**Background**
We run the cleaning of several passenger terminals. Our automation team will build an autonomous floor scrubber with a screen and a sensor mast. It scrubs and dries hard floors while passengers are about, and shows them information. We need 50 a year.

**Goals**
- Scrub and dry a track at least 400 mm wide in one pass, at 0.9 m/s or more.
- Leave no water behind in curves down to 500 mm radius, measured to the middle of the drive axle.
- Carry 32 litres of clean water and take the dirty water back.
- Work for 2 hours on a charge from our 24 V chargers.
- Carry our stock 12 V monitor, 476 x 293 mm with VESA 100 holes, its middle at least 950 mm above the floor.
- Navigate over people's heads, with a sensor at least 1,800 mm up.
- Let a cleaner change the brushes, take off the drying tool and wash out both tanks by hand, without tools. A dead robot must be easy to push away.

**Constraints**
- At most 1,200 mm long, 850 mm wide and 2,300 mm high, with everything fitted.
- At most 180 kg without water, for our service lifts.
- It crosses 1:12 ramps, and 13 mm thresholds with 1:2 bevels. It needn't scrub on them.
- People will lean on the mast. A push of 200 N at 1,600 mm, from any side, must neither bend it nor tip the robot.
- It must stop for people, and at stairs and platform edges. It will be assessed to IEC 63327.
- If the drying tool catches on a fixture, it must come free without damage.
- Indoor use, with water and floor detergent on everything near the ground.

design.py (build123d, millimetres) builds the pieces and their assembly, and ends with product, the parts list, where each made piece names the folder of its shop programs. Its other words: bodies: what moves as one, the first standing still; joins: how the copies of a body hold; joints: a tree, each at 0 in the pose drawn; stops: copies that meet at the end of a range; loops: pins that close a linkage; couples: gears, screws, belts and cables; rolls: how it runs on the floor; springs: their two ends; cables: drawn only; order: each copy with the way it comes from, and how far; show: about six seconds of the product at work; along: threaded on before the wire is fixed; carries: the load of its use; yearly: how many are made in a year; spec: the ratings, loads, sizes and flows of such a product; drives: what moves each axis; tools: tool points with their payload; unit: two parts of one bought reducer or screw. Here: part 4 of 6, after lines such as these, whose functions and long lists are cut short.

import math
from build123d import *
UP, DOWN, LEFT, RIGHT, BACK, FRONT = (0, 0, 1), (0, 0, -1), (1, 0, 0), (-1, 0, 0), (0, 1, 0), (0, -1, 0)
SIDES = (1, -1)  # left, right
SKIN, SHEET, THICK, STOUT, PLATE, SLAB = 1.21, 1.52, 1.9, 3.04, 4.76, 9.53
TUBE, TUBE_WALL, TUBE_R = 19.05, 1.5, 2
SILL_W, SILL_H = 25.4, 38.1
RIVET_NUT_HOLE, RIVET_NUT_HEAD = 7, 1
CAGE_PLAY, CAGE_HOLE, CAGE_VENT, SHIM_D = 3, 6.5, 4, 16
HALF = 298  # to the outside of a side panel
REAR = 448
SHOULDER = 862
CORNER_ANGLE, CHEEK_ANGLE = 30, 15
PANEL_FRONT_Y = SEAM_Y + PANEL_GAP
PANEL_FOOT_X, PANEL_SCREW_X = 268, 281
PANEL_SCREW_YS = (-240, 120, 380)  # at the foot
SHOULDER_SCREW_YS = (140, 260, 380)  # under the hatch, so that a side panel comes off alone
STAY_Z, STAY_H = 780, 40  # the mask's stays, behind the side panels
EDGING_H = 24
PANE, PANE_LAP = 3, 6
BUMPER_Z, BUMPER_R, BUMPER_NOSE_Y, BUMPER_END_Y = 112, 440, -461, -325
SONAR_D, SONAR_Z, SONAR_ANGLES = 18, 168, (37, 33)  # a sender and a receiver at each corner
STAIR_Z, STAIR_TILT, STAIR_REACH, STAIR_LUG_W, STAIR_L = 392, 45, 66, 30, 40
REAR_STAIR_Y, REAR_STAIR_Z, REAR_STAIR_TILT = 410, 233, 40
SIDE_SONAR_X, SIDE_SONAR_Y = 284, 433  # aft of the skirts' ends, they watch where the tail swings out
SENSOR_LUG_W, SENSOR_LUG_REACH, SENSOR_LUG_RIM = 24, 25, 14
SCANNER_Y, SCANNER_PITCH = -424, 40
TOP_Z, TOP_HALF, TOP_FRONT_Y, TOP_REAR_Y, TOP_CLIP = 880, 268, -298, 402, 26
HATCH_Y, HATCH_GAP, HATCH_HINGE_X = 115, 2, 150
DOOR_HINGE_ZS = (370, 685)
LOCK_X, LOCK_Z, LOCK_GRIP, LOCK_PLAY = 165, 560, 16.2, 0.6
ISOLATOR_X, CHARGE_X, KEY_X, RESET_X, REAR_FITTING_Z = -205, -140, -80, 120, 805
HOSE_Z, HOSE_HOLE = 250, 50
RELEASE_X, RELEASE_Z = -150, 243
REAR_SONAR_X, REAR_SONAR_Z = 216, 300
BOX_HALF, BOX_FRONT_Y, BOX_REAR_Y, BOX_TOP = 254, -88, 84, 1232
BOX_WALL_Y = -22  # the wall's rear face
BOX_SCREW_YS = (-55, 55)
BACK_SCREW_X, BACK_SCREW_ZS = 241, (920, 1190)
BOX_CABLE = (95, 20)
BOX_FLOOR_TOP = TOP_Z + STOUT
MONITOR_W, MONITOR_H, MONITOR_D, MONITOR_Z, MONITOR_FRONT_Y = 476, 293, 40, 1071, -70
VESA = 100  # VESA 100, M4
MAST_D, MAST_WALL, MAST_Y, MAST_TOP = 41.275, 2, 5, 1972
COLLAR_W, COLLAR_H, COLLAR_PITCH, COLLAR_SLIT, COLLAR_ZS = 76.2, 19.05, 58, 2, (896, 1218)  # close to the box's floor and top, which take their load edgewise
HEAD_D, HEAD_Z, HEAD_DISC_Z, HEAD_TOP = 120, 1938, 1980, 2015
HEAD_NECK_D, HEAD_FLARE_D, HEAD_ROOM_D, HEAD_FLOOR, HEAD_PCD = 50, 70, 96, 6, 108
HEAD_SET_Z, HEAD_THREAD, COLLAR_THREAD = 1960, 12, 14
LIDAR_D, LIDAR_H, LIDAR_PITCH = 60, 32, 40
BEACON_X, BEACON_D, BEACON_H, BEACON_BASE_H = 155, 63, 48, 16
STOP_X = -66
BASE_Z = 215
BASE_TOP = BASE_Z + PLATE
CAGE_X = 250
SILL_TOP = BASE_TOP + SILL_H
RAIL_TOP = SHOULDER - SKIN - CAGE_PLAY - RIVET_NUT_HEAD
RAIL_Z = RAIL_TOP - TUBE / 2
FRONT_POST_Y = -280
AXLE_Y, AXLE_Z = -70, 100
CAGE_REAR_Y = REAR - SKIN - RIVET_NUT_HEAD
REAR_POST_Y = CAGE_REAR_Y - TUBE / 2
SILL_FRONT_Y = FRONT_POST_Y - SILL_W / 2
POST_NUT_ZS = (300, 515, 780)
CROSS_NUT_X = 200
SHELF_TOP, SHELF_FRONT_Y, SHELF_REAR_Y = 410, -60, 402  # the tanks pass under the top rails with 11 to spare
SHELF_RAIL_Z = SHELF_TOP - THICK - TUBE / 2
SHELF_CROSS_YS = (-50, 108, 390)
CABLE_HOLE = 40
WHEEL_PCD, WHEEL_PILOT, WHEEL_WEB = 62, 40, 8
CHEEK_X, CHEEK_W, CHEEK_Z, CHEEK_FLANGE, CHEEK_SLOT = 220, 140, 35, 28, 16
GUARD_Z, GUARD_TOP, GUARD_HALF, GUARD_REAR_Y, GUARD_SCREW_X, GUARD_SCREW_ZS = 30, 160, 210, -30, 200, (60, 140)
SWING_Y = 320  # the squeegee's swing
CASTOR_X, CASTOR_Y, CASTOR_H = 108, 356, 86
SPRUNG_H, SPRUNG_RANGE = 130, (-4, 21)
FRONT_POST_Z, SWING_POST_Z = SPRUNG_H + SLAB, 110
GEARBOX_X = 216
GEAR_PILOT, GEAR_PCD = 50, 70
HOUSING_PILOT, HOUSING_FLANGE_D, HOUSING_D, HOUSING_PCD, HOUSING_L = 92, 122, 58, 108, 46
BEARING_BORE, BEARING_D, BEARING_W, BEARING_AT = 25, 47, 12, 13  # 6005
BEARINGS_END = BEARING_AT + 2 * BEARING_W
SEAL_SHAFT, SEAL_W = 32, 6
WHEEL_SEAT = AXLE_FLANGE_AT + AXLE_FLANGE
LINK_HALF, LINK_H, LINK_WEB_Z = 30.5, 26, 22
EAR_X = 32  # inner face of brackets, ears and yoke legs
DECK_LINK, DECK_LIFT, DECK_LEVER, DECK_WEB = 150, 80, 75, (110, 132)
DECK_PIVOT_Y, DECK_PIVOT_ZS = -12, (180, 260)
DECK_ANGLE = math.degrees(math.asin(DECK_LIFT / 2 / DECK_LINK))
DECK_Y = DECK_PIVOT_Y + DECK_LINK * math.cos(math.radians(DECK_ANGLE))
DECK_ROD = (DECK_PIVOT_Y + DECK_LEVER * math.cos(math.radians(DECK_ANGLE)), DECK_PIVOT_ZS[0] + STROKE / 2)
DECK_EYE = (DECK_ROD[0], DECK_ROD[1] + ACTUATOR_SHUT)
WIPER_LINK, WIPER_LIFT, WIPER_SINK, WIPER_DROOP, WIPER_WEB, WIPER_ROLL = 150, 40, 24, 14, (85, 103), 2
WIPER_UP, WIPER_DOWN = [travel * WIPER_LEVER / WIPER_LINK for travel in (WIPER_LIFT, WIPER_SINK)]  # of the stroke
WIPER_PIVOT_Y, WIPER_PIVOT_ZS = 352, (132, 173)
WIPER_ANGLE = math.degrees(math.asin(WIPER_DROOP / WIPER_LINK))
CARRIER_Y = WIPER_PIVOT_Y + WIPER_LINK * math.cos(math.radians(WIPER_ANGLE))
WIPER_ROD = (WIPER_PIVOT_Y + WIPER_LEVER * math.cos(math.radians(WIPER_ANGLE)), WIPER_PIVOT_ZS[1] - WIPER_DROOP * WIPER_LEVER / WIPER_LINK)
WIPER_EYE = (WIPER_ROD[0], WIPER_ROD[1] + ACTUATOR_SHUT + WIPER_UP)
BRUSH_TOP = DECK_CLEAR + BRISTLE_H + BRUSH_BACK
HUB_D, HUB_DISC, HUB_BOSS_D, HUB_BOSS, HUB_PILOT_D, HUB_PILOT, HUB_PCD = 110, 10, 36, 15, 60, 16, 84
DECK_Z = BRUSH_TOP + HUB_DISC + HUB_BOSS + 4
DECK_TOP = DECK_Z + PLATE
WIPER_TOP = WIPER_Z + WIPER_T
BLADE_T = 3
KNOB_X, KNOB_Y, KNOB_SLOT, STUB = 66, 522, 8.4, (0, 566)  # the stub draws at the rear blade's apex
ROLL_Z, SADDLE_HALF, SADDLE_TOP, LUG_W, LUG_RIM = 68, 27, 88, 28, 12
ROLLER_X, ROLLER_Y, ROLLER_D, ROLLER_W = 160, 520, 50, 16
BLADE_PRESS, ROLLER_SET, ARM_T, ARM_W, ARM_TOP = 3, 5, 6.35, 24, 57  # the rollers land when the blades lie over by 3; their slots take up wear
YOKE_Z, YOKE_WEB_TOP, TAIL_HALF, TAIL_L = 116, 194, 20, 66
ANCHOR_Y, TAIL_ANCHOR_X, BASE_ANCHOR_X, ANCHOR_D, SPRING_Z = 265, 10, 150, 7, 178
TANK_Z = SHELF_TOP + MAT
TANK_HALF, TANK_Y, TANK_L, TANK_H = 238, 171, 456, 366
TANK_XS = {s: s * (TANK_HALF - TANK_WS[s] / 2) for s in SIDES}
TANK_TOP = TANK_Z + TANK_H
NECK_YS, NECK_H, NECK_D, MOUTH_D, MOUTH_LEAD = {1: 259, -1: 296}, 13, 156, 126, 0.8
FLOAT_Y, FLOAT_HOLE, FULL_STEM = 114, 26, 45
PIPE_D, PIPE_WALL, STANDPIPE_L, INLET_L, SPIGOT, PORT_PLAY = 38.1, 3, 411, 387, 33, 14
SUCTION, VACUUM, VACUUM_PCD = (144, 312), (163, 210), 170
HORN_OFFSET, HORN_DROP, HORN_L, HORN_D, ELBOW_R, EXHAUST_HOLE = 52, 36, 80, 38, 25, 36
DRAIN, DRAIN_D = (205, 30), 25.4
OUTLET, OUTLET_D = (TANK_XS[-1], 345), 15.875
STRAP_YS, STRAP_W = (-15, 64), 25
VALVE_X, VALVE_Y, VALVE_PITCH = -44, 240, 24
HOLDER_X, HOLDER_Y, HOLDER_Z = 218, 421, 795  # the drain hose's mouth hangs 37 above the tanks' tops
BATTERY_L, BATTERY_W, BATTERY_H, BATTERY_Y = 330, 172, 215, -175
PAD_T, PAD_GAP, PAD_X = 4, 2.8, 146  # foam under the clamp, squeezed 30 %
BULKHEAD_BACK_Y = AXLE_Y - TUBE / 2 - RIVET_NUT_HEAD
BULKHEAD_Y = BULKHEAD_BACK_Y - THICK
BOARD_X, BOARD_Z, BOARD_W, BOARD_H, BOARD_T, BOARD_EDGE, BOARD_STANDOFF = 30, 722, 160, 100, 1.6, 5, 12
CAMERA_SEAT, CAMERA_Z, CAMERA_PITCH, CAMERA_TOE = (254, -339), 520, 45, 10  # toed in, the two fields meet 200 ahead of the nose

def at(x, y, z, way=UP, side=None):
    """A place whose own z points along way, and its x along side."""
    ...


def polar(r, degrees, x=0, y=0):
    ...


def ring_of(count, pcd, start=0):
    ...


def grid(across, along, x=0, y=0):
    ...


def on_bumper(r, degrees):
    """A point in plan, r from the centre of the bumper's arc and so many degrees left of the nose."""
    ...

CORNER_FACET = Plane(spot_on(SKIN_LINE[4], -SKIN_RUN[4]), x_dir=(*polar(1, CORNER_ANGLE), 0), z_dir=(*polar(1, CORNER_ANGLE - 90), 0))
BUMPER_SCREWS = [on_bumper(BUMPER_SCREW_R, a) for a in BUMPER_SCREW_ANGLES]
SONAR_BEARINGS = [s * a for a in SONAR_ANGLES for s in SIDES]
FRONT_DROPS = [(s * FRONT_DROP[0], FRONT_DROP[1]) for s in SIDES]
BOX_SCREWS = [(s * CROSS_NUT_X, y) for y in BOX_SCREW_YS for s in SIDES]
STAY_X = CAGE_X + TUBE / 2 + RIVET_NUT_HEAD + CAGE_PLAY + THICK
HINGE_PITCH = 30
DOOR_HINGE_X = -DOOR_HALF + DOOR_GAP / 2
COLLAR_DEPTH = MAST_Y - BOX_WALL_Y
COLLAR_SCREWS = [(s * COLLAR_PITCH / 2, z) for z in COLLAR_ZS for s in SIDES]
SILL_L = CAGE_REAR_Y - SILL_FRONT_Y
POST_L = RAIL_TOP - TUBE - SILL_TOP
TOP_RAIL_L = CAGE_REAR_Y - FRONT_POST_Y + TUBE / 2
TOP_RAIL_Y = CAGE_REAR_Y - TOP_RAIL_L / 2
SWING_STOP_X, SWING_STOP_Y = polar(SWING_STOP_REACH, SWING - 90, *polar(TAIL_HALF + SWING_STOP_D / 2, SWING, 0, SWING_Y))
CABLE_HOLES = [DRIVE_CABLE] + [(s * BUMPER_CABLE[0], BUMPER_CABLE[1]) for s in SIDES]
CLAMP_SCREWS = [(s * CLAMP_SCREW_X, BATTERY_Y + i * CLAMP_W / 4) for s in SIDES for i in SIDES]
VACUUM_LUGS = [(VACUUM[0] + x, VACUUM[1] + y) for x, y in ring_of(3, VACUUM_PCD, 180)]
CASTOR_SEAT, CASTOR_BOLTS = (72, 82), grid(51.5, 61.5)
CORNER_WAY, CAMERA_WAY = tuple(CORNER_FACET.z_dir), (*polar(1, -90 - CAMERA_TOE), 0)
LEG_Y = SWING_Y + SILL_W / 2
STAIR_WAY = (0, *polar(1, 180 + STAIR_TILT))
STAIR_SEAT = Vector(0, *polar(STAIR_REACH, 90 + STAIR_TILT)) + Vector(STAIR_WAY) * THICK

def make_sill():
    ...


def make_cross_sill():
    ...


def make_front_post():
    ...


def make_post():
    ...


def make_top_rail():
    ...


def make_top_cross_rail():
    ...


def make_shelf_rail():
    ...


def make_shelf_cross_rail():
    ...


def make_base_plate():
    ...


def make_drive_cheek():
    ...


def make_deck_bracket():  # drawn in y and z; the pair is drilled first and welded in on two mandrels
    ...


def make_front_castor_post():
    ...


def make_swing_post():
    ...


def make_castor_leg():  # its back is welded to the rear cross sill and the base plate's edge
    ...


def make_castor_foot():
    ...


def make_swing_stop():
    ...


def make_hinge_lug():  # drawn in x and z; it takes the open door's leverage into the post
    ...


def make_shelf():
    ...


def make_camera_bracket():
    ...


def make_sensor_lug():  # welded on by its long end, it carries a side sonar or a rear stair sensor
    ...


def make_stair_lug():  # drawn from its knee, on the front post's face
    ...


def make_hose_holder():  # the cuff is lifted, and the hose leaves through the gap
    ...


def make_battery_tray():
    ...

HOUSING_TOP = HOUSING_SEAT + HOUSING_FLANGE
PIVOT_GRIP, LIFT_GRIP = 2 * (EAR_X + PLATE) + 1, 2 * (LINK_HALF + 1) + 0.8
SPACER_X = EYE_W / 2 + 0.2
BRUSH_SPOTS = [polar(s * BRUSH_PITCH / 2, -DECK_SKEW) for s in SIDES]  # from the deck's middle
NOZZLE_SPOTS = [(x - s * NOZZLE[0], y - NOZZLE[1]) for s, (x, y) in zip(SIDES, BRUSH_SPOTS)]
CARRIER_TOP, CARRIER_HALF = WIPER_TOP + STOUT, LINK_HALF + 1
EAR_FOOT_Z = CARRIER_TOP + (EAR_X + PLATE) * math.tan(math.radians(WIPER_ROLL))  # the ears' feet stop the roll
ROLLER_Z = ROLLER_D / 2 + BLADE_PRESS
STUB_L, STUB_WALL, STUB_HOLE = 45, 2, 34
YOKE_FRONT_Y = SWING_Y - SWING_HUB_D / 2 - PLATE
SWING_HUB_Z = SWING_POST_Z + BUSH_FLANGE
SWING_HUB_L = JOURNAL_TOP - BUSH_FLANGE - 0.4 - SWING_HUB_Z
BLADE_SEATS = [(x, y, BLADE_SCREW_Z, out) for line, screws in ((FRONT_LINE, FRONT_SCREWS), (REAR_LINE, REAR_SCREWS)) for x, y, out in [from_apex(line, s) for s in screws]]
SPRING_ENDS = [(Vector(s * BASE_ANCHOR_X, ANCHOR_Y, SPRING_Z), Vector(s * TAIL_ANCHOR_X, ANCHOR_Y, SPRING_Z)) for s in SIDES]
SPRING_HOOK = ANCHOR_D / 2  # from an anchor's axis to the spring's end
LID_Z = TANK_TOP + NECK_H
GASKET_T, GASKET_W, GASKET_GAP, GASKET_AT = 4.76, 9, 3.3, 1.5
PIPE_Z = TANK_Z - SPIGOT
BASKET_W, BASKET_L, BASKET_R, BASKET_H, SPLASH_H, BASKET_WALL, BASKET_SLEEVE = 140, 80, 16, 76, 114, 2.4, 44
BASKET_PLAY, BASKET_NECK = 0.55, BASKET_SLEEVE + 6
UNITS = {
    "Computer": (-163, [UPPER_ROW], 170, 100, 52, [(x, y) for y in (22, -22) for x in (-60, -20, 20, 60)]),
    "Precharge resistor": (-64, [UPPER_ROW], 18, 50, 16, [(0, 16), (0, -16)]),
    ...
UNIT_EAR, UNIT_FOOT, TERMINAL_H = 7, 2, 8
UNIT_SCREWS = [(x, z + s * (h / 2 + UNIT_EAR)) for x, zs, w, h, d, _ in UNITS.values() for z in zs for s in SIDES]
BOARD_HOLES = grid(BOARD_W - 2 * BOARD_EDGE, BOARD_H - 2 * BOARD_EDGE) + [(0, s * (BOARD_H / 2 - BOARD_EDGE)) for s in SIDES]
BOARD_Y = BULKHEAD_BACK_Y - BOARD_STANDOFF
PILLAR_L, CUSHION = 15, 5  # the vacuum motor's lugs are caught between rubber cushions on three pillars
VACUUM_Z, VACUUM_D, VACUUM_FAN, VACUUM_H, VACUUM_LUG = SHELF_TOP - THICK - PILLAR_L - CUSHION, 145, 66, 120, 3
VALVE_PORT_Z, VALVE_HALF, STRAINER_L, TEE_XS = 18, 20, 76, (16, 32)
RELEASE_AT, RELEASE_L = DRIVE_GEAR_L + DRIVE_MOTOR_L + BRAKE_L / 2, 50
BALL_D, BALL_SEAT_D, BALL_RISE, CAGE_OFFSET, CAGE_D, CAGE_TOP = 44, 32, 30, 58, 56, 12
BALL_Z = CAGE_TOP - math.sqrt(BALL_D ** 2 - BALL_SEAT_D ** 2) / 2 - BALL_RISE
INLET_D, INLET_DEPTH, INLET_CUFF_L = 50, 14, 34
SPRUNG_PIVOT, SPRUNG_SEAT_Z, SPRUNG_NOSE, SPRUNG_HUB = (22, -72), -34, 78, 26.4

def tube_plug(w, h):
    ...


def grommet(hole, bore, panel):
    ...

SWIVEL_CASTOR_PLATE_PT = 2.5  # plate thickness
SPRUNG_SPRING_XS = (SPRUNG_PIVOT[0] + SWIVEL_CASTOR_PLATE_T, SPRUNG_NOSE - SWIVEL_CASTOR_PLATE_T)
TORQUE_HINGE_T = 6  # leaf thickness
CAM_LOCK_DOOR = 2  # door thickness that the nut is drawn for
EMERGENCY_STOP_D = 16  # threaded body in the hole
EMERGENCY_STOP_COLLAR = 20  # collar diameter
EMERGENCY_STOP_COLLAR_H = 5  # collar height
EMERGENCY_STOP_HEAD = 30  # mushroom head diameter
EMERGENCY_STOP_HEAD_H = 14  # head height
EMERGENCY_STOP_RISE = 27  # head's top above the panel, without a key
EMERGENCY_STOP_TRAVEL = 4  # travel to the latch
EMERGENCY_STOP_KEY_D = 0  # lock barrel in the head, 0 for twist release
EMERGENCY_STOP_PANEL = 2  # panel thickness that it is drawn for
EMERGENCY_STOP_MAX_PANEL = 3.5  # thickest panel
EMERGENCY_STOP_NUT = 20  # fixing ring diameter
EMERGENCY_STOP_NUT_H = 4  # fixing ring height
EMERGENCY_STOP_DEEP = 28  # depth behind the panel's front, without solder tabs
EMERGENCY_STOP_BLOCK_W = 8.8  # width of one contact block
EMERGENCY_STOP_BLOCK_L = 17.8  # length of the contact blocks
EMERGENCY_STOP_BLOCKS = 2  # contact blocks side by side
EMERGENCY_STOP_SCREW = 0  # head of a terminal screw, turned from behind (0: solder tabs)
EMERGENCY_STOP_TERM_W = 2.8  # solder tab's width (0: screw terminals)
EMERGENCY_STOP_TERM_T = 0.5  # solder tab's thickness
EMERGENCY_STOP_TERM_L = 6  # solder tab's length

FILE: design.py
def make_emergency_stop_body():
    with BuildPart() as body:
        Cylinder(EMERGENCY_STOP_COLLAR / 2, EMERGENCY_STOP_COLLAR_H, align=(Align.CENTER, Align.CENTER, Align.MIN))
        fillet(body.edges().group_by(Axis.Z)[-1], 1.2)
        Cylinder(EMERGENCY_STOP_D / 2, EMERGENCY_STOP_MAX_PANEL + EMERGENCY_STOP_NUT_H + 2, rotation=(180, 0, 0), align=(Align.CENTER, Align.CENTER, Align.MIN))
        with Locations((0, 0, EMERGENCY_STOP_COLLAR_H)):
            Cylinder(0.41 * EMERGENCY_STOP_D + 0.15, 2 * EMERGENCY_STOP_TRAVEL + 2, mode=Mode.SUBTRACT)  # the head's stem slides here
    return body.part

def make_emergency_stop_head():
    with BuildPart() as head:
        with Locations((0, 0, EMERGENCY_STOP_RISE - EMERGENCY_STOP_HEAD_H / 2)):
            Cylinder(EMERGENCY_STOP_HEAD / 2, EMERGENCY_STOP_HEAD_H)
        fillet(head.edges().group_by(Axis.Z)[-1], 0.5 * EMERGENCY_STOP_HEAD_H)
        fillet(head.edges().group_by(Axis.Z)[0], 1.5)
        with Locations((0, 0, EMERGENCY_STOP_COLLAR_H - 0.8)):
            Cylinder(0.41 * EMERGENCY_STOP_D, EMERGENCY_STOP_RISE - EMERGENCY_STOP_COLLAR_H - 2, align=(Align.CENTER, Align.CENTER, Align.MIN))
        if EMERGENCY_STOP_KEY_D:
            with Locations((0, 0, EMERGENCY_STOP_RISE - 1)):
                Cylinder(EMERGENCY_STOP_KEY_D / 2, 5, align=(Align.CENTER, Align.CENTER, Align.MIN))
            with Locations((0, 0, EMERGENCY_STOP_RISE + 4)):
                Box(2, 0.55 * EMERGENCY_STOP_KEY_D, 6, mode=Mode.SUBTRACT)  # keyway
        else:
            with BuildSketch(Plane.XY.offset(EMERGENCY_STOP_RISE)):  # arrows that show the way to turn
                for a in (0, 120, 240):
                    SlotArc(CenterArc((0, 0), 0.19 * EMERGENCY_STOP_HEAD, a, 60), 0.035 * EMERGENCY_STOP_HEAD)
                    with Locations(Location((0.19 * EMERGENCY_STOP_HEAD * math.cos(math.radians(a)), 0.19 * EMERGENCY_STOP_HEAD * math.sin(math.radians(a)), 0), (0, 0, a + 30))):
                        RegularPolygon(0.07 * EMERGENCY_STOP_HEAD, 3)
            extrude(amount=-0.7, mode=Mode.SUBTRACT)
    return head.part


def make_emergency_stop_nut():
    with BuildPart() as nut:
        with Locations((0, 0, -EMERGENCY_STOP_PANEL - EMERGENCY_STOP_NUT_H / 2)):
            Cylinder(EMERGENCY_STOP_NUT / 2, EMERGENCY_STOP_NUT_H)
            with PolarLocations(EMERGENCY_STOP_NUT / 2, 12):
                Cylinder(0.05 * EMERGENCY_STOP_NUT, EMERGENCY_STOP_NUT_H, mode=Mode.SUBTRACT)
            Cylinder(EMERGENCY_STOP_D / 2, EMERGENCY_STOP_NUT_H, mode=Mode.SUBTRACT)
    return nut.part


def make_emergency_stop_contacts():
    top = -EMERGENCY_STOP_MAX_PANEL - EMERGENCY_STOP_NUT_H - 2
    with BuildPart() as contacts:
        with Locations((0, 0, top - 3)):
            Box(EMERGENCY_STOP_COLLAR, EMERGENCY_STOP_COLLAR, 6)  # coupling on the body's end
        fillet(contacts.edges().filter_by(Axis.Z), 2)
        with Locations((0, 0, (top - 6 - EMERGENCY_STOP_DEEP) / 2)):
            with GridLocations(EMERGENCY_STOP_BLOCK_W, 0, EMERGENCY_STOP_BLOCKS, 1):
                Box(EMERGENCY_STOP_BLOCK_W - 0.3, EMERGENCY_STOP_BLOCK_L, EMERGENCY_STOP_DEEP + top - 6)
        if EMERGENCY_STOP_SCREW:
            with GridLocations(EMERGENCY_STOP_BLOCK_W, EMERGENCY_STOP_BLOCK_L, EMERGENCY_STOP_BLOCKS, 2):
                with Locations((0, 0, 8 - EMERGENCY_STOP_DEEP)):
                    Box(4.5, 12, 4.5, mode=Mode.SUBTRACT)  # the wire goes in at the block's end
            with GridLocations(EMERGENCY_STOP_BLOCK_W, EMERGENCY_STOP_BLOCK_L - 10, EMERGENCY_STOP_BLOCKS, 2):
                with Locations((0, 0, -EMERGENCY_STOP_DEEP)):
                    Cylinder(EMERGENCY_STOP_SCREW / 2 + 0.5, 6, mode=Mode.SUBTRACT)
                with Locations((0, 0, 2.2 - EMERGENCY_STOP_DEEP)):
                    Cylinder(EMERGENCY_STOP_SCREW / 2, 2.4)  # terminal screw, sunk
                with Locations((0, 0, 1 - EMERGENCY_STOP_DEEP)):
                    Box(EMERGENCY_STOP_SCREW, 1, 1.6, mode=Mode.SUBTRACT)
        else:
            with Locations((0, 0, -EMERGENCY_STOP_DEEP - EMERGENCY_STOP_TERM_L / 2)):
                with GridLocations(EMERGENCY_STOP_BLOCK_W, EMERGENCY_STOP_BLOCK_L - 1.6 * EMERGENCY_STOP_TERM_W, EMERGENCY_STOP_BLOCKS, 2):
                    Box(EMERGENCY_STOP_TERM_W, EMERGENCY_STOP_TERM_T, EMERGENCY_STOP_TERM_L)
    return contacts.part


PANEL_PUSH_BUTTON_BARREL = 16  # barrel thread, major diameter
PANEL_PUSH_BUTTON_HEAD = 18  # head diameter
PANEL_PUSH_BUTTON_HEAD_H = 2  # head height
PANEL_PUSH_BUTTON_BUTTON = 12  # button diameter
PANEL_PUSH_BUTTON_RAISE = 0.3  # how far the button stands above the head
PANEL_PUSH_BUTTON_TRAVEL = 2.5  # button travel
PANEL_PUSH_BUTTON_THREAD_L = 15  # threaded length behind the panel's front
PANEL_PUSH_BUTTON_DEPTH = 26  # depth behind the panel's front, without the tabs
PANEL_PUSH_BUTTON_TABS = [[-4.0, 0], [0, 0], [4.0, 0]]  # tabs' places, x and y
PANEL_PUSH_BUTTON_TAB_L = 7  # tab length
PANEL_PUSH_BUTTON_NUT = 18  # nut across flats
PANEL_PUSH_BUTTON_PANEL = 2  # panel thickness for which the nut is drawn
PANEL_PUSH_BUTTON_RING = []  # diameter of the light ring, on lit sizes


def make_panel_push_button_body():
    with BuildPart() as body:
        with Locations((0, 0, PANEL_PUSH_BUTTON_HEAD_H / 2)):
            Cylinder(PANEL_PUSH_BUTTON_HEAD / 2, PANEL_PUSH_BUTTON_HEAD_H)
        chamfer(body.edges().sort_by(Axis.Z)[-1], 0.8)
        with Locations((0, 0, -PANEL_PUSH_BUTTON_THREAD_L / 2)):
            Cylinder(PANEL_PUSH_BUTTON_BARREL / 2, PANEL_PUSH_BUTTON_THREAD_L)
        with Locations((0, 0, -PANEL_PUSH_BUTTON_DEPTH / 2)):
            Cylinder(PANEL_PUSH_BUTTON_BARREL / 2 - 1, PANEL_PUSH_BUTTON_DEPTH)  # plastic switch block
        with Locations(*[(x, y, -PANEL_PUSH_BUTTON_DEPTH - PANEL_PUSH_BUTTON_TAB_L / 2) for x, y in PANEL_PUSH_BUTTON_TABS]):
            Box(0.5, 2.2 if PANEL_PUSH_BUTTON_BARREL < 14 else 2.8, PANEL_PUSH_BUTTON_TAB_L)
        with Locations(*[Location((x, y, -PANEL_PUSH_BUTTON_DEPTH - PANEL_PUSH_BUTTON_TAB_L + 2), (0, 90, 0)) for x, y in PANEL_PUSH_BUTTON_TABS]):
            Cylinder(0.6, 1, mode=Mode.SUBTRACT)
        for ring in PANEL_PUSH_BUTTON_RING:  # light ring round the button
            with Locations((0, 0, PANEL_PUSH_BUTTON_HEAD_H)):
                Cylinder(ring / 2, 0.5, mode=Mode.SUBTRACT)
        with Locations((0, 0, PANEL_PUSH_BUTTON_HEAD_H - 2.6 - PANEL_PUSH_BUTTON_TRAVEL)):
            Cylinder(PANEL_PUSH_BUTTON_BUTTON / 2 + 0.1, 9, align=(Align.CENTER, Align.CENTER, Align.MIN), mode=Mode.SUBTRACT)
    return body.part


def make_panel_push_button_button():
    with BuildPart() as button:
        with Locations((0, 0, PANEL_PUSH_BUTTON_HEAD_H - 2.5)):
            Cylinder(PANEL_PUSH_BUTTON_BUTTON / 2, 2.5 + PANEL_PUSH_BUTTON_RAISE, align=(Align.CENTER, Align.CENTER, Align.MIN))
        fillet(button.edges().sort_by(Axis.Z)[-1], 0.25)
    return button.part


def make_panel_push_button_nut():
    with BuildPart() as nut:
        with BuildSketch(Plane.XY.offset(-PANEL_PUSH_BUTTON_PANEL)):
            RegularPolygon(PANEL_PUSH_BUTTON_NUT / 2, 6, major_radius=False)
            Circle(PANEL_PUSH_BUTTON_BARREL / 2 + 0.04, mode=Mode.SUBTRACT)
        extrude(amount=-3)
    return nut.part


STAR_KNOB_D = 40  # diameter over the lobes
STAR_KNOB_H = 26  # height
STAR_KNOB_HUB = 14  # hub diameter
STAR_KNOB_HUB_H = 13  # hub's face to the lobes' underside
STAR_KNOB_THREAD = 8  # thread diameter
STAR_KNOB_PITCH = 1.25  # thread pitch
STAR_KNOB_INSERT = 9  # diameter of the steel moulded in
STAR_KNOB_STUD = 16  # stud length below the hub (0: threaded bush)
STAR_KNOB_BORE = 14  # thread depth of the bush (in a knob with a stud: depth of its anchor)


def make_star_knob_knob():
    with BuildPart() as knob:
        with BuildSketch(Plane.XY.offset(STAR_KNOB_HUB_H)) as star:
            Circle(STAR_KNOB_D / 2)
            with PolarLocations(STAR_KNOB_D * 0.56, 7):
                Circle(STAR_KNOB_D * 0.15, mode=Mode.SUBTRACT)
            fillet(star.vertices(), STAR_KNOB_D * 0.06)
        extrude(amount=STAR_KNOB_H - STAR_KNOB_HUB_H)
        with Locations((0, 0, STAR_KNOB_H - STAR_KNOB_D * 0.9)):
            Sphere(STAR_KNOB_D * 0.9, mode=Mode.INTERSECT)  # domed top
        fillet(knob.faces().sort_by(Axis.Z)[-1].edges(), STAR_KNOB_D * 0.03)
        Cylinder(STAR_KNOB_HUB / 2, STAR_KNOB_HUB_H, align=(Align.CENTER, Align.CENTER, Align.MIN))
        Cylinder(STAR_KNOB_INSERT / 2, STAR_KNOB_BORE + 1, align=(Align.CENTER, Align.CENTER, Align.MIN), mode=Mode.SUBTRACT)
    return knob.part


def make_star_knob_insert():
    with BuildPart() as insert:
        Cylinder(STAR_KNOB_INSERT / 2, STAR_KNOB_BORE + 1, align=(Align.CENTER, Align.CENTER, Align.MIN))
        if STAR_KNOB_STUD:
            Cylinder(STAR_KNOB_THREAD / 2, STAR_KNOB_STUD, align=(Align.CENTER, Align.CENTER, Align.MAX))
            chamfer(insert.edges().sort_by(Axis.Z)[0], STAR_KNOB_PITCH * 0.6)
        else:
            Cylinder(STAR_KNOB_THREAD / 2, STAR_KNOB_BORE, align=(Align.CENTER, Align.CENTER, Align.MIN), mode=Mode.SUBTRACT)
    return insert.part


# ---------------------------------------------------------------- Where the copies stand

def across(y, z, x=0):
    """A tube along x or a plate square to it, with its own y upward."""
    return at(x, y, z, LEFT, BACK)


def along(x, y, z):
    """A tube along y, with its own y upward."""
    return at(x, y, z, FRONT, LEFT)


def on_bulkhead(x, z, rise=0):
    return at(x, BULKHEAD_Y - rise, z, FRONT, LEFT)


def sideways(s):
    return s, 0, 0


HERE = [Location()]
FLIP = Rot(180, 0, 0)
MODULES = [at(s * GEARBOX_X, AXLE_Y, AXLE_Z, sideways(s), UP) for s in SIDES]
BRUSH_DRIVES = [at(x, DECK_Y + y, DECK_TOP, DOWN, LEFT) for x, y in BRUSH_SPOTS]
BRUSHES = [Pos(x, DECK_Y + y, BRUSH_TOP) for x, y in BRUSH_SPOTS]
SPRUNG_CASTOR = at(0, FRONT_POST_Y, SPRUNG_H, UP, FRONT)
CASTORS = [at(s * CASTOR_X, CASTOR_Y, CASTOR_H, UP, FRONT) for s in SIDES]
POST_ENDS = [Pos(0, FRONT_POST_Y, SPRUNG_H), Pos(0, SWING_Y, SWING_POST_Z - SLAB)]  # the castor's seat, and the yoke's washer
SPRUNG_SEATS = [(SPRUNG_CASTOR * Pos(x, 0, SPRUNG_SEAT_Z)).position for x in SPRUNG_SPRING_XS]
ACTUATORS = [at(0, *eye, DOWN, BACK) for eye in (DECK_EYE, WIPER_EYE)]
DECK_PIVOTS = [(DECK_PIVOT_Y, z) for z in DECK_PIVOT_ZS] + [(DECK_Y, z + DECK_LIFT / 2) for z in DECK_PIVOT_ZS]
WIPER_PIVOTS = [(WIPER_PIVOT_Y, z) for z in WIPER_PIVOT_ZS] + [(CARRIER_Y, z - WIPER_DROOP) for z in WIPER_PIVOT_ZS]
PINNED = DECK_PIVOTS + WIPER_PIVOTS + [DECK_EYE, WIPER_EYE]
HINGES = [at(s * HATCH_HINGE_X, HATCH_Y, TOP_Z, UP, BACK) for s in SIDES] + [at(DOOR_HINGE_X, REAR, z, BACK, LEFT) for z in DOOR_HINGE_ZS]
LOCK = at(LOCK_X, REAR, LOCK_Z, BACK, LEFT)
KEY_SWITCH = at(KEY_X, REAR, REAR_FITTING_Z, BACK, RIGHT)
RESET, RELEASE = at(RESET_X, REAR, REAR_FITTING_Z, BACK), at(RELEASE_X, REAR, RELEASE_Z, BACK, LEFT)
ISOLATOR = at(ISOLATOR_X, REAR, REAR_FITTING_Z, BACK, RIGHT)
ROLLERS = [at(s * (ROLLER_X + ARM_T / 2), ROLLER_Y, ROLLER_Z, sideways(s), BACK) for s in SIDES]
VACUUM_MOTOR = Pos(*VACUUM, VACUUM_Z) * Rot(0, 0, 90)
PIPE_TOP = PIPE_Z + STANDPIPE_L
BASKET = Pos(*SUCTION, PIPE_Z + INLET_L - BASKET_SLEEVE - BASKET_PLAY)
STOP_BUTTON = Pos(STOP_X, MAST_Y, BOX_TOP)
HINGE_HOLES = [h * Pos(leaf * HINGE_PITCH / 2, s * HINGE_PITCH / 2) for h in HINGES for leaf in (-1, 1) for s in SIDES]  # four a hinge, the fixed leaf's first
DRAIN_END = at(*DRAIN, PIPE_Z, DOWN)
PANEL_DRAWN_FOR = Pos(0, 0, 2 - SKIN)  # the catalogue's nuts are drawn for a 2 mm panel
BEACONS = [Pos(s * BEACON_X, MAST_Y, BOX_TOP) for s in SIDES]  # red, amber
CAMERAS = [at(s * CAMERA_SEAT[0], CAMERA_SEAT[1], CAMERA_Z, (s * CAMERA_WAY[0], CAMERA_WAY[1], 0), UP) for s in SIDES]
SONARS = [at(*on_bumper(BUMPER_R, a), SONAR_Z, (*polar(1, a - 90), 0)) for a in SONAR_BEARINGS]
SIDE_SONARS = [at(s * SIDE_SONAR_X, SIDE_SONAR_Y, BASE_Z - SENSOR_LUG_REACH, sideways(s), UP) for s in SIDES]
GUARD_SONARS = [at(s * REAR_SONAR_X, REAR, REAR_SONAR_Z, BACK) for s in SIDES] + SIDE_SONARS
STAIR_LUGS = [Pos(s * CAGE_X, FRONT_POST_Y - TUBE / 2, STAIR_Z) for s in SIDES]
STAIR_SENSORS = [lug * at(*STAIR_SEAT, STAIR_WAY, LEFT) for lug in STAIR_LUGS]
REAR_STAIRS = [at(s * (CAGE_X - SILL_W / 2 - SENSOR_LUG_REACH), REAR_STAIR_Y, REAR_STAIR_Z, (0, *polar(1, -REAR_STAIR_TILT)), sideways(s)) for s in SIDES]
PANE_AT = CORNER_FACET.location * Pos(0, 0, -SKIN - PANE / 2)
PANE_TURNED = at(-PANE_AT.position.X, PANE_AT.position.Y, 0, (CORNER_WAY[0], -CORNER_WAY[1], 0), (*polar(1, 180 - CORNER_ANGLE), 0))
MONITOR = at(0, MONITOR_FRONT_Y, MONITOR_Z, FRONT, LEFT)
TOP_CROSS_YS = (FRONT_POST_Y, *BOX_SCREW_YS, REAR_POST_Y)
BATTERY_Z = BASE_TOP + SKIN
LIDAR_Z = HEAD_TOP + STOUT
# Each rivet nut, on its tube's face, and that tube.
RIVET_NUTS = [(at(s * CAGE_X, y, RAIL_TOP), f"Top rail-{k}") for k, s in enumerate(SIDES, 1) for y in SHOULDER_SCREW_YS]
RIVET_NUTS += [(at(s * CROSS_NUT_X, y, RAIL_TOP), f"Top cross rail-{k}") for k, y in enumerate(TOP_CROSS_YS[1:], 2) for s in SIDES]
RIVET_NUTS += [(at(s * (CAGE_X + TUBE / 2), FRONT_POST_Y, STAY_Z, sideways(s)), f"Front post-{k}") for k, s in enumerate(SIDES, 1)]
RIVET_NUTS += [(at(s * CAGE_X, AXLE_Y - TUBE / 2, z, FRONT), f"Post-{k}") for k, s in enumerate(SIDES, 1) for z in POST_NUT_ZS[1:]]
RIVET_NUTS += [(at(s * CAGE_X, CAGE_REAR_Y, z, BACK), f"Post-{k}") for k, s in enumerate(SIDES, 3) for z in POST_NUT_ZS]
# The shims lie on their rivet nuts, and each pack slides in against its own x: under the side panels, the rear panel, the box and the mask's stays.
SHIM_Z = RAIL_TOP + RIVET_NUT_HEAD
SHOULDER_SCREWS = [(s * CAGE_X, y) for s in SIDES for y in SHOULDER_SCREW_YS] + [(s * CROSS_NUT_X, REAR_POST_Y) for s in SIDES]
SHIMS = [at(x, y, SHIM_Z, UP, sideways(-x) if y in SHOULDER_SCREW_YS else FRONT) for x, y in SHOULDER_SCREWS + BOX_SCREWS]
SHIMS += [at(s * (STAY_X - THICK), FRONT_POST_Y, STAY_Z, sideways(-s), BACK) for s in SIDES]

AT = {
    "Base plate": [Pos(0, 0, BASE_Z)],
    "Sill": [along(s * CAGE_X, SILL_FRONT_Y + SILL_L / 2, BASE_TOP + SILL_H / 2) for s in SIDES],
    "Cross sill": [across(y, BASE_TOP + SILL_H / 2) for y in (FRONT_POST_Y, AXLE_Y, SWING_Y)],
    "Front post": [Pos(s * CAGE_X, FRONT_POST_Y, SILL_TOP + POST_L / 2) * Rot(0, 0, -90 * s) for s in SIDES],
    "Post": [Pos(s * CAGE_X, y, SILL_TOP + POST_L / 2) * Rot(0, 0, turn) for y, turn in ((AXLE_Y, 180), (REAR_POST_Y, 0)) for s in SIDES],
    "Top rail": [along(s * CAGE_X, TOP_RAIL_Y, RAIL_Z) for s in SIDES],
    "Top cross rail": [across(y, RAIL_Z) for y in TOP_CROSS_YS],
    "Shelf rail": [along(s * CAGE_X, (AXLE_Y + REAR_POST_Y) / 2, SHELF_RAIL_Z) for s in SIDES],
    "Shelf cross rail": [across(y, SHELF_RAIL_Z) for y in SHELF_CROSS_YS],
    "Shelf": [Pos(0, 0, SHELF_TOP - THICK)],
    "Drive cheek": [at(s * CHEEK_X, AXLE_Y, 0, UP, sideways(s)) for s in SIDES],
    "Deck bracket": [across(0, 0, s * (EAR_X + PLATE / 2)) for s in SIDES],
    "Front castor post": [Pos(0, FRONT_POST_Y, FRONT_POST_Z)],
    "Swing post": [Pos(0, SWING_Y, SWING_POST_Z)],
    "Castor leg": [Pos(s * CASTOR_X, LEG_Y, CASTOR_H + SLAB) for s in SIDES],
    "Castor foot": CASTORS,
    "Swing stop": [Pos(s * SWING_STOP_X, SWING_STOP_Y, BASE_Z) for s in SIDES],
    "Hinge lug": [along(0, REAR - SKIN, z) for z in DOOR_HINGE_ZS],
    "Sill plug": [along(s * CAGE_X, SILL_FRONT_Y, BASE_TOP + SILL_H / 2) for s in SIDES],
    "Rail plug": [along(s * CAGE_X, CAGE_REAR_Y - TOP_RAIL_L, RAIL_Z) for s in SIDES],
    "Base grommet": [Pos(*p, BASE_TOP) for p in CABLE_HOLES],
    "Camera bracket": [Pos(0, 0, CAMERA_Z) * Rot(0, turn, 0) for turn in (0, 180)],
    "Hose holder": [Pos(HOLDER_X, HOLDER_Y, HOLDER_Z)],
    "Sensor lug": SIDE_SONARS + REAR_STAIRS,
    "Stair lug": STAIR_LUGS,
    "Battery tray": [Pos(0, BATTERY_Y, BASE_TOP)],
    "Rivet nut": [place for place, _ in RIVET_NUTS],
    "Shim": SHIMS,
    "Castor seat": POST_ENDS[:1], "Swing washer": POST_ENDS[1:],
    "Seat screw": [end * Pos(0, 0, 0.1) * FLIP for end in POST_ENDS],
    "Castor plate": [castor * Rot(0, 0, 90) for castor in CASTORS], "Castor fork": CASTORS, "Castor wheel": CASTORS,
    **dict.fromkeys(["Front castor plate", "Front castor fork", "Front castor arm", "Front castor wheel"], [SPRUNG_CASTOR]),
    "Front castor spring": [at(*SPRUNG_SEATS[0], FRONT)],
    "Castor screw": [seat * Pos(*p, -SWIVEL_CASTOR_PLATE_PT) * FLIP for seat in POST_ENDS[:1] + CASTORS for p in CASTOR_BOLTS],

    **dict.fromkeys(["Bearing housing", "Axle", "Drive gearbox", "Drive shaft", "Drive motor", "Drive rotor", "Drive brake", "Drive encoder", "Wheel centre", "Tyre"], MODULES),
    **dict.fromkeys(["Bearing inner ring", "Bearing outer ring"], [m * Pos(0, 0, BEARING_AT + k * BEARING_W) for m in MODULES for k in (0, 1)]),
    "Housing circlip": [m * Pos(0, 0, BEARINGS_END) for m in MODULES],
    "Brake lever": [m * Pos(0, 0, -RELEASE_AT) for m in MODULES],
    "Axle circlip": [m * Pos(0, 0, BEARING_AT - 1.2) for m in MODULES],
    "Lip seal": [m * Pos(0, 0, HOUSING_L - SEAL_W - 0.8) for m in MODULES],
    "Gearbox screw": [m * Pos(*p, HOUSING_TOP) for m in MODULES for p in ring_of(4, GEAR_PCD, 45)],
    "Housing screw": [m * Pos(*p, HOUSING_TOP) for m in MODULES for p in ring_of(6, HOUSING_PCD, 30)],
    "Wheel bolt": [m * Pos(*p, WHEEL_SEAT + WHEEL_WEB) for m in MODULES for p in ring_of(4, WHEEL_PCD)],
    "Drive guard": HERE,
    "Guard screw": [at(s * GUARD_SCREW_X, AXLE_Y - CHEEK_W / 2 - SKIN, z, FRONT) for s in SIDES for z in GUARD_SCREW_ZS],

    "Deck link": [Pos(0, DECK_PIVOT_Y, z) * Rot(DECK_ANGLE, 0, 0) for z in DECK_PIVOT_ZS],
    "Squeegee link": [Pos(0, WIPER_PIVOT_Y, z) * Rot(-WIPER_ANGLE, 0, 0) for z in WIPER_PIVOT_ZS],
    "Link bush": [at(s * LINK_HALF, y, z, sideways(s)) for y, z in DECK_PIVOTS + WIPER_PIVOTS + [DECK_ROD, WIPER_ROD] for s in SIDES]
    + [at(0, CARRIER_Y + s * SADDLE_HALF, ROLL_Z, (0, s, 0)) for s in SIDES],
    "Pivot pin": [at(-EAR_X - PLATE, y, z, LEFT) for y, z in PINNED],
    "Lift pin": [at(-LINK_HALF - 1, y, z, LEFT) for y, z in (DECK_ROD, WIPER_ROD)] + [at(0, CARRIER_Y - CARRIER_HALF, ROLL_Z, BACK)],
    "Pivot clip": [at(PIVOT_GRIP - EAR_X - PLATE, y, z, LEFT, DOWN) for y, z in PINNED],
    "Lift clip": [at(LIFT_GRIP - LINK_HALF - 1, y, z, LEFT, DOWN) for y, z in (DECK_ROD, WIPER_ROD)] + [at(0, CARRIER_Y - CARRIER_HALF + LIFT_GRIP, ROLL_Z, BACK, UP)],
    "Eye spacer": [at(s * SPACER_X, y, z, sideways(s)) for y, z in (DECK_EYE, WIPER_EYE) for s in SIDES],
    "Rod spacer": [at(s * SPACER_X, y, z, sideways(s)) for y, z in (DECK_ROD, WIPER_ROD) for s in SIDES],
    "Actuator housing": ACTUATORS, "Actuator motor": ACTUATORS,
    "Actuator rod": [ACTUATORS[0], ACTUATORS[1] * Pos(0, 0, WIPER_UP)],

    "Deck plate": [Pos(0, DECK_Y, DECK_Z)],
    "Deck ear": [across(DECK_Y, DECK_TOP, s * (EAR_X + PLATE / 2)) for s in SIDES],
    **dict.fromkeys(["Brush shroud", "Splash strip"], [at(x, DECK_Y + y, DECK_Z, UP, (x, y, 0)) for x, y in BRUSH_SPOTS]),
    **dict.fromkeys(["Brush gearbox", "Brush shaft", "Brush motor", "Brush rotor"], BRUSH_DRIVES),
    "Brush motor screw": [m * Pos(*p, PLATE) for m in BRUSH_DRIVES for p in ring_of(4, GEAR_PCD, 45)],
    **dict.fromkeys(["Brush hub", "Brush back", "Bristles"], BRUSHES),
    "Hub magnet": [b * Pos(*p) for b in BRUSHES for p in ring_of(3, HUB_PCD, 60)],
    "Hub washer": [b * Pos(0, 0, -HUB_PILOT) * FLIP for b in BRUSHES],
    "Hub screw": [b * Pos(0, 0, -HUB_PILOT - STOUT) * FLIP for b in BRUSHES],
    "Nozzle": [Pos(x, DECK_Y + y, DECK_TOP) for x, y in NOZZLE_SPOTS],

    "Swing hub": [Pos(0, SWING_Y, SWING_HUB_Z)],
    "Swing bush": [at(0, SWING_Y, SWING_HUB_Z, DOWN), at(0, SWING_Y, SWING_HUB_Z + SWING_HUB_L)],
    "Yoke web": [along(0, YOKE_FRONT_Y + PLATE, 0)],
    "Yoke cheek": [across(0, 0, s * (EAR_X + PLATE / 2)) for s in SIDES],
    "Yoke tail": [Pos(0, SWING_Y, YOKE_WEB_TOP)],
    "Base anchor": [at(s * BASE_ANCHOR_X, ANCHOR_Y, BASE_Z, DOWN) for s in SIDES],
    "Tail anchor": [at(s * TAIL_ANCHOR_X, ANCHOR_Y, YOKE_WEB_TOP, DOWN) for s in SIDES],
    "Centring spring": [at(*(a + (b - a).normalized() * SPRING_HOOK), b - a) for a, b in SPRING_ENDS],
    "Carrier plate": [Pos(0, CARRIER_Y, WIPER_TOP)],
    "Roll saddle": [Pos(0, CARRIER_Y, ROLL_Z)],
    "Carrier ear": [across(CARRIER_Y, EAR_FOOT_Z, s * (EAR_X + PLATE / 2)) for s in SIDES],
    **dict.fromkeys(["Squeegee body", "Front blade", "Front strap", "Rear blade", "Rear strap"], HERE),
    "Suction stub": [Pos(*STUB, WIPER_TOP)],
    "Roller arm": [across(0, 0, s * ROLLER_X) for s in SIDES],
    "Roller stud": ROLLERS, "Support roller": ROLLERS,
    "Roller nut": [roller * Pos(0, 0, -ARM_T) * FLIP for roller in ROLLERS],
    "Blade screw": [at(*seat, out) * Pos(0, 0, BLADE_T + SHEET + 0.02) for *seat, out in BLADE_SEATS],
    **dict.fromkeys(["Star knob", "Knob stud"], [Pos(s * KNOB_X, KNOB_Y, CARRIER_TOP) for s in SIDES]),

    "Tank mat": [Pos(0, 0, SHELF_TOP)],
    "Dirty tank": [Pos(TANK_XS[1], TANK_Y, TANK_Z)],
    "Clean tank": [Pos(TANK_XS[-1], TANK_Y, TANK_Z)],
    "Standpipe": [Pos(*VACUUM, PIPE_Z)],
    "Inlet pipe": [Pos(*SUCTION, PIPE_Z)],
    "Drain stub": [Pos(*DRAIN, PIPE_Z)],
    "Outlet stub": [Pos(*OUTLET, PIPE_Z)],
    "Intake screen": [Pos(*VACUUM, PIPE_TOP)],
    "Float ball": [Pos(*VACUUM, PIPE_TOP) * Pos(-CAGE_OFFSET, 0, BALL_Z)],
    "Debris basket": [BASKET],
    "Return bend": [BASKET * Pos(0, 0, BASKET_NECK)],
    "Tank lid": [Pos(TANK_XS[-1], NECK_YS[-1], LID_Z)],
    **dict.fromkeys(["Dome lid", "Lid gasket"], [Pos(TANK_XS[1], NECK_YS[1], LID_Z + GASKET_GAP)]),
    "Float seal": [Pos(TANK_XS[s], FLOAT_Y, TANK_TOP) for s in SIDES],
    "Full switch": [Pos(TANK_XS[1], FLOAT_Y, TANK_TOP)],
    "Empty switch": [Pos(TANK_XS[-1], FLOAT_Y, TANK_TOP)],
    "Tank strap": [Pos(0, y) for y in STRAP_YS],
    "Vacuum motor": [VACUUM_MOTOR],
    "Exhaust elbow": [VACUUM_MOTOR * Pos(HORN_OFFSET, HORN_L, -HORN_DROP)],
    "Vacuum cuff": [Pos(*VACUUM, VACUUM_Z - INLET_DEPTH)],
    "Vacuum bush": [Pos(*p, VACUUM_Z) for p in VACUUM_LUGS],
    "Vacuum pillar": [Pos(*p, VACUUM_Z + CUSHION) for p in VACUUM_LUGS],
    "Mount screw": [at(*p, SHELF_TOP) for p in VACUUM_LUGS],
    "Vacuum screw": [at(*p, VACUUM_Z - VACUUM_LUG - CUSHION, DOWN) for p in VACUUM_LUGS],
    "Tap": [Pos(*OUTLET, PIPE_Z)],
    "Water valve": [Pos(VALVE_X, VALVE_Y, BASE_TOP)],
    "Valve screw": [at(VALVE_X + s * VALVE_PITCH / 2, VALVE_Y, BASE_Z, DOWN) for s in SIDES],

    "Strainer": [at(VALVE_X - VALVE_HALF, VALVE_Y, BASE_TOP + VALVE_PORT_Z, RIGHT)],
    "Water tee": [at(VALVE_X + VALVE_HALF, VALVE_Y, BASE_TOP + VALVE_PORT_Z, LEFT, UP)],
    "Suction cuff": [at(*SUCTION, PIPE_Z, DOWN), Pos(*STUB, WIPER_TOP + STUB_L)],
    "Drain cuff": [DRAIN_END], "Drain clamp": [DRAIN_END],
    "Drain cap": [Pos(HOLDER_X, HOLDER_Y, HOLDER_Z)],

    "Battery": [Pos(0, BATTERY_Y, BATTERY_Z)],
    "Battery clamp": [Pos(0, BATTERY_Y, BASE_TOP)],
    "Battery pad": [Pos(s * PAD_X, BATTERY_Y, BATTERY_Z + BATTERY_H + PAD_GAP) for s in SIDES],
    "Clamp screw": [at(*p, BASE_TOP + SHEET) for p in CLAMP_SCREWS],
    "Bulkhead": HERE,
    "Bulkhead screw": [on_bulkhead(s * CAGE_X, z) for s in SIDES for z in POST_NUT_ZS[1:]],
    **{name: [on_bulkhead(x, z) for z in zs] for name, (x, zs, *_) in UNITS.items()},
    "Unit nut": [at(x, BULKHEAD_BACK_Y, z, BACK) for x, z in UNIT_SCREWS],
    "Unit screw": [on_bulkhead(x, z, UNIT_FOOT) for x, z in UNIT_SCREWS],
    "Standoff": [at(BOARD_X + u, BULKHEAD_BACK_Y, BOARD_Z + v, FRONT) for u, v in BOARD_HOLES],
    "Control board": [at(BOARD_X, BOARD_Y, BOARD_Z, FRONT, LEFT)],
    "Board screw": [at(BOARD_X + u, BOARD_Y - BOARD_T, BOARD_Z + v, FRONT) for u, v in BOARD_HOLES],
    "Depth camera": CAMERAS,
    "Camera screw": [c * Pos(*p, -THICK) * FLIP for c in CAMERAS for p in ring_of(2, CAMERA_PITCH)],

    **dict.fromkeys(["Mask", "Hood", "Left frame", "Right frame", "Left belt", "Right belt", "Left panel", "Right panel", "Left skirt", "Right skirt", "Bumper face", "Rear panel", "Door", "Box shell"], HERE),
    "Mask rib": [Pos(0, 0, BASE_TOP)],
    "Sensor window": [PANE_AT, PANE_TURNED],
    "Edging": [at(s * HALF, (REAR + PANEL_FRONT_Y) / 2, SHOULDER - EDGING_H / 2, sideways(s), BACK) for s in SIDES],
    "Mask stay": [Pos(0, 0, STAY_Z) * Rot(0, turn, 0) for turn in (0, 180)],
    "Stay screw": [at(s * STAY_X, FRONT_POST_Y, STAY_Z, sideways(s)) for s in SIDES],
    "Panel nut": [at(s * PANEL_SCREW_X, y, BASE_TOP + SKIN) for s in SIDES for y in PANEL_SCREW_YS],
    "Panel screw": [at(*p, SHOULDER) for p in SHOULDER_SCREWS],
    "Skirt screw": [at(s * PANEL_SCREW_X, y, BASE_Z - SKIN, DOWN) for s in SIDES for y in PANEL_SCREW_YS],
    "Bumper top": [Pos(0, 0, BASE_Z - STOUT)],
    "Bumper floor": [Pos(0, 0, BUMPER_Z)],
    "Bumper screw": [at(*p, BASE_Z - STOUT, DOWN) for p in BUMPER_SCREWS],
    "Safety edge": HERE,
    "Scanner": [Pos(0, SCANNER_Y, BUMPER_Z + STOUT)],
    "Scanner screw": [at(x, SCANNER_Y, BUMPER_Z, DOWN) for x, _ in ring_of(2, SCANNER_PITCH)],
    "Drop sensor": [Pos(*p, BUMPER_Z + STOUT) for p in FRONT_DROPS],
    "Sonar": SONARS, "Guard sonar": GUARD_SONARS, "Stair sensor": STAIR_SENSORS + REAR_STAIRS,
    "Sonar nut": [sonar * Pos(0, 0, -wall) * FLIP for sonar, wall in zip(SONARS + GUARD_SONARS[:2] + STAIR_SENSORS, [THICK + 0.2] * 4 + [SKIN] * 2 + [THICK] * 2)],
    "Rear screw": [at(s * CAGE_X, REAR, z, BACK) for s in SIDES for z in POST_NUT_ZS],
    "Door keeper": [Pos(0, 0, LOCK_Z)],
    "Lock barrel": [LOCK], "Lock plug": [LOCK], "Lock nut": [LOCK * Pos(0, 0, CAM_LOCK_DOOR - STOUT)],
    **dict.fromkeys(["Key switch head", "Key switch lock", "Key switch contacts"], [KEY_SWITCH]),
    "Key switch nut": [KEY_SWITCH * PANEL_DRAWN_FOR],
    **dict.fromkeys(["Charge socket", "Socket cap"], [at(CHARGE_X, REAR, REAR_FITTING_Z, BACK, RIGHT)]),
    "Reset body": [RESET], "Reset button": [RESET], "Reset nut": [RESET * Pos(0, 0, PANEL_PUSH_BUTTON_PANEL - SKIN)],
    "Release sleeve": [RELEASE], "Release knob": [RELEASE], "Release nut": [RELEASE * Pos(0, 0, -SKIN) * FLIP],
    "Socket nut": [at(CHARGE_X, REAR - SKIN, REAR_FITTING_Z, FRONT)],
    "Isolator body": [ISOLATOR], "Isolator handle": [ISOLATOR], "Isolator nut": [ISOLATOR * Pos(0, 0, -SKIN) * FLIP],
    "Hose grommet": [at(SUCTION[0], REAR, HOSE_Z, BACK)],
    **dict.fromkeys(["Hinge fixed leaf", "Hinge moving leaf", "Hinge pin"], HINGES),
    "Hinge screw": [hole * Pos(0, 0, TORQUE_HINGE_T + 0.3) for hole in HINGE_HOLES],
    "Hatch nut": [hole * Pos(0, 0, -THICK) * FLIP for hole in HINGE_HOLES[:8]],
    "Door nut": [hole * Pos(0, 0, -STOUT) * FLIP for hole in HINGE_HOLES[10:12] + HINGE_HOLES[14:]],

    **dict.fromkeys(["Top plate", "Hatch", "Box floor"], [Pos(0, 0, TOP_Z)]),
    "Box spacer": [Pos(*p, SHIM_Z + CAGE_PLAY) for p in BOX_SCREWS],
    "Box screw": [at(*p, BOX_FLOOR_TOP) for p in BOX_SCREWS],
    "Box wall": [along(0, BOX_WALL_Y, 0)],
    "Box back": [along(0, BOX_REAR_Y + SKIN, 0)],
    "Back nut": [at(s * BACK_SCREW_X, BOX_REAR_Y - SKIN, z, FRONT) for s in SIDES for z in BACK_SCREW_ZS],
    "Back screw": [at(s * BACK_SCREW_X, BOX_REAR_Y + SKIN, z, BACK) for s in SIDES for z in BACK_SCREW_ZS],
    "Box grommet": [Pos(*BOX_CABLE, BOX_FLOOR_TOP)],
    "Mast grommet": [Pos(0, MAST_Y, TOP_Z)],
    "Monitor": [MONITOR], "Screen": [MONITOR],
    "Monitor screw": [at(x, BOX_WALL_Y, z, BACK) for x, z in grid(VESA, VESA, 0, MONITOR_Z)],
    "Mast": [Pos(0, MAST_Y, TOP_Z)],
    "Mast collar": [Pos(0, MAST_Y, z - COLLAR_H / 2) for z in COLLAR_ZS],
    "Collar screw": [at(x, BOX_WALL_Y - SHEET, z, FRONT) for x, z in COLLAR_SCREWS],
    "Pinch screw": [at(COLLAR_PITCH / 2, MAST_Y + COLLAR_DEPTH, z, BACK) for z in COLLAR_ZS],
    "Mast head": [Pos(0, MAST_Y, HEAD_Z)],
    "Head set screw": [Pos(0, MAST_Y, HEAD_SET_Z) * at(0, 0, 0, way) * Pos(0, 0, MAST_D / 2 + 5) for way in (BACK, LEFT)],
    "Head cover": [Pos(0, MAST_Y, HEAD_TOP)],
    "Cover screw": [at(x, MAST_Y + y, LIDAR_Z) for x, y in ring_of(4, HEAD_PCD, 45)],
    "Lidar": [Pos(0, MAST_Y, LIDAR_Z)],
    "Lidar screw": [at(x, MAST_Y, HEAD_TOP, DOWN) for x, _ in ring_of(2, LIDAR_PITCH)],
    "Red beacon base": BEACONS[:1], "Red lens": BEACONS[:1], "Amber beacon base": BEACONS[1:], "Amber lens": BEACONS[1:],
    "Beacon nut": [b * Pos(0, 0, -SKIN) * FLIP for b in BEACONS],
    **dict.fromkeys(["Stop body", "Stop head", "Stop contacts"], [STOP_BUTTON]),
    "Stop nut": [STOP_BUTTON * PANEL_DRAWN_FOR],
}


def placed(name, piece):
    return [place * piece for place in AT[name]]


if __name__ == "__main__":
    assembly = Compound(children=[
        *placed("Base plate", make_base_plate()),  # Base plate
        *placed("Sill", make_sill()),  # Sill
        *placed("Cross sill", make_cross_sill()),  # Cross sill
        *placed("Front post", make_front_post()),  # Front post
        *placed("Post", make_post()),  # Post
        *placed("Top rail", make_top_rail()),  # Top rail
        *placed("Top cross rail", make_top_cross_rail()),  # Top cross rail
        *placed("Shelf rail", make_shelf_rail()),  # Shelf rail
        *placed("Shelf cross rail", make_shelf_cross_rail()),  # Shelf cross rail
        *placed("Shelf", make_shelf()),  # Shelf
        *placed("Drive cheek", make_drive_cheek()),  # Drive cheek
        *placed("Deck bracket", make_deck_bracket()),  # Deck bracket
        *placed("Front castor post", make_front_castor_post()),  # Front castor post
        *placed("Swing post", make_swing_post()),  # Swing post
        *placed("Castor leg", make_castor_leg()),  # Castor leg
        *placed("Castor foot", make_castor_foot()),  # Castor foot
        *placed("Swing stop", make_swing_stop()),  # Swing stop
        *placed("Hinge lug", make_hinge_lug()),  # Hinge lug
        *placed("Sill plug", tube_plug(SILL_W, SILL_H)),  # Sill plug
        *placed("Rail plug", tube_plug(TUBE, TUBE)),  # Rail plug
        *placed("Base grommet", grommet(CABLE_HOLE, 32, PLATE)),  # Base grommet
        *placed("Camera bracket", make_camera_bracket()),  # Camera bracket
        *placed("Hose holder", make_hose_holder()),  # Hose holder
        *placed("Sensor lug", make_sensor_lug()),  # Sensor lug
        *placed("Stair lug", make_stair_lug()),  # Stair lug
        *placed("Battery tray", make_battery_tray()),  # Battery tray
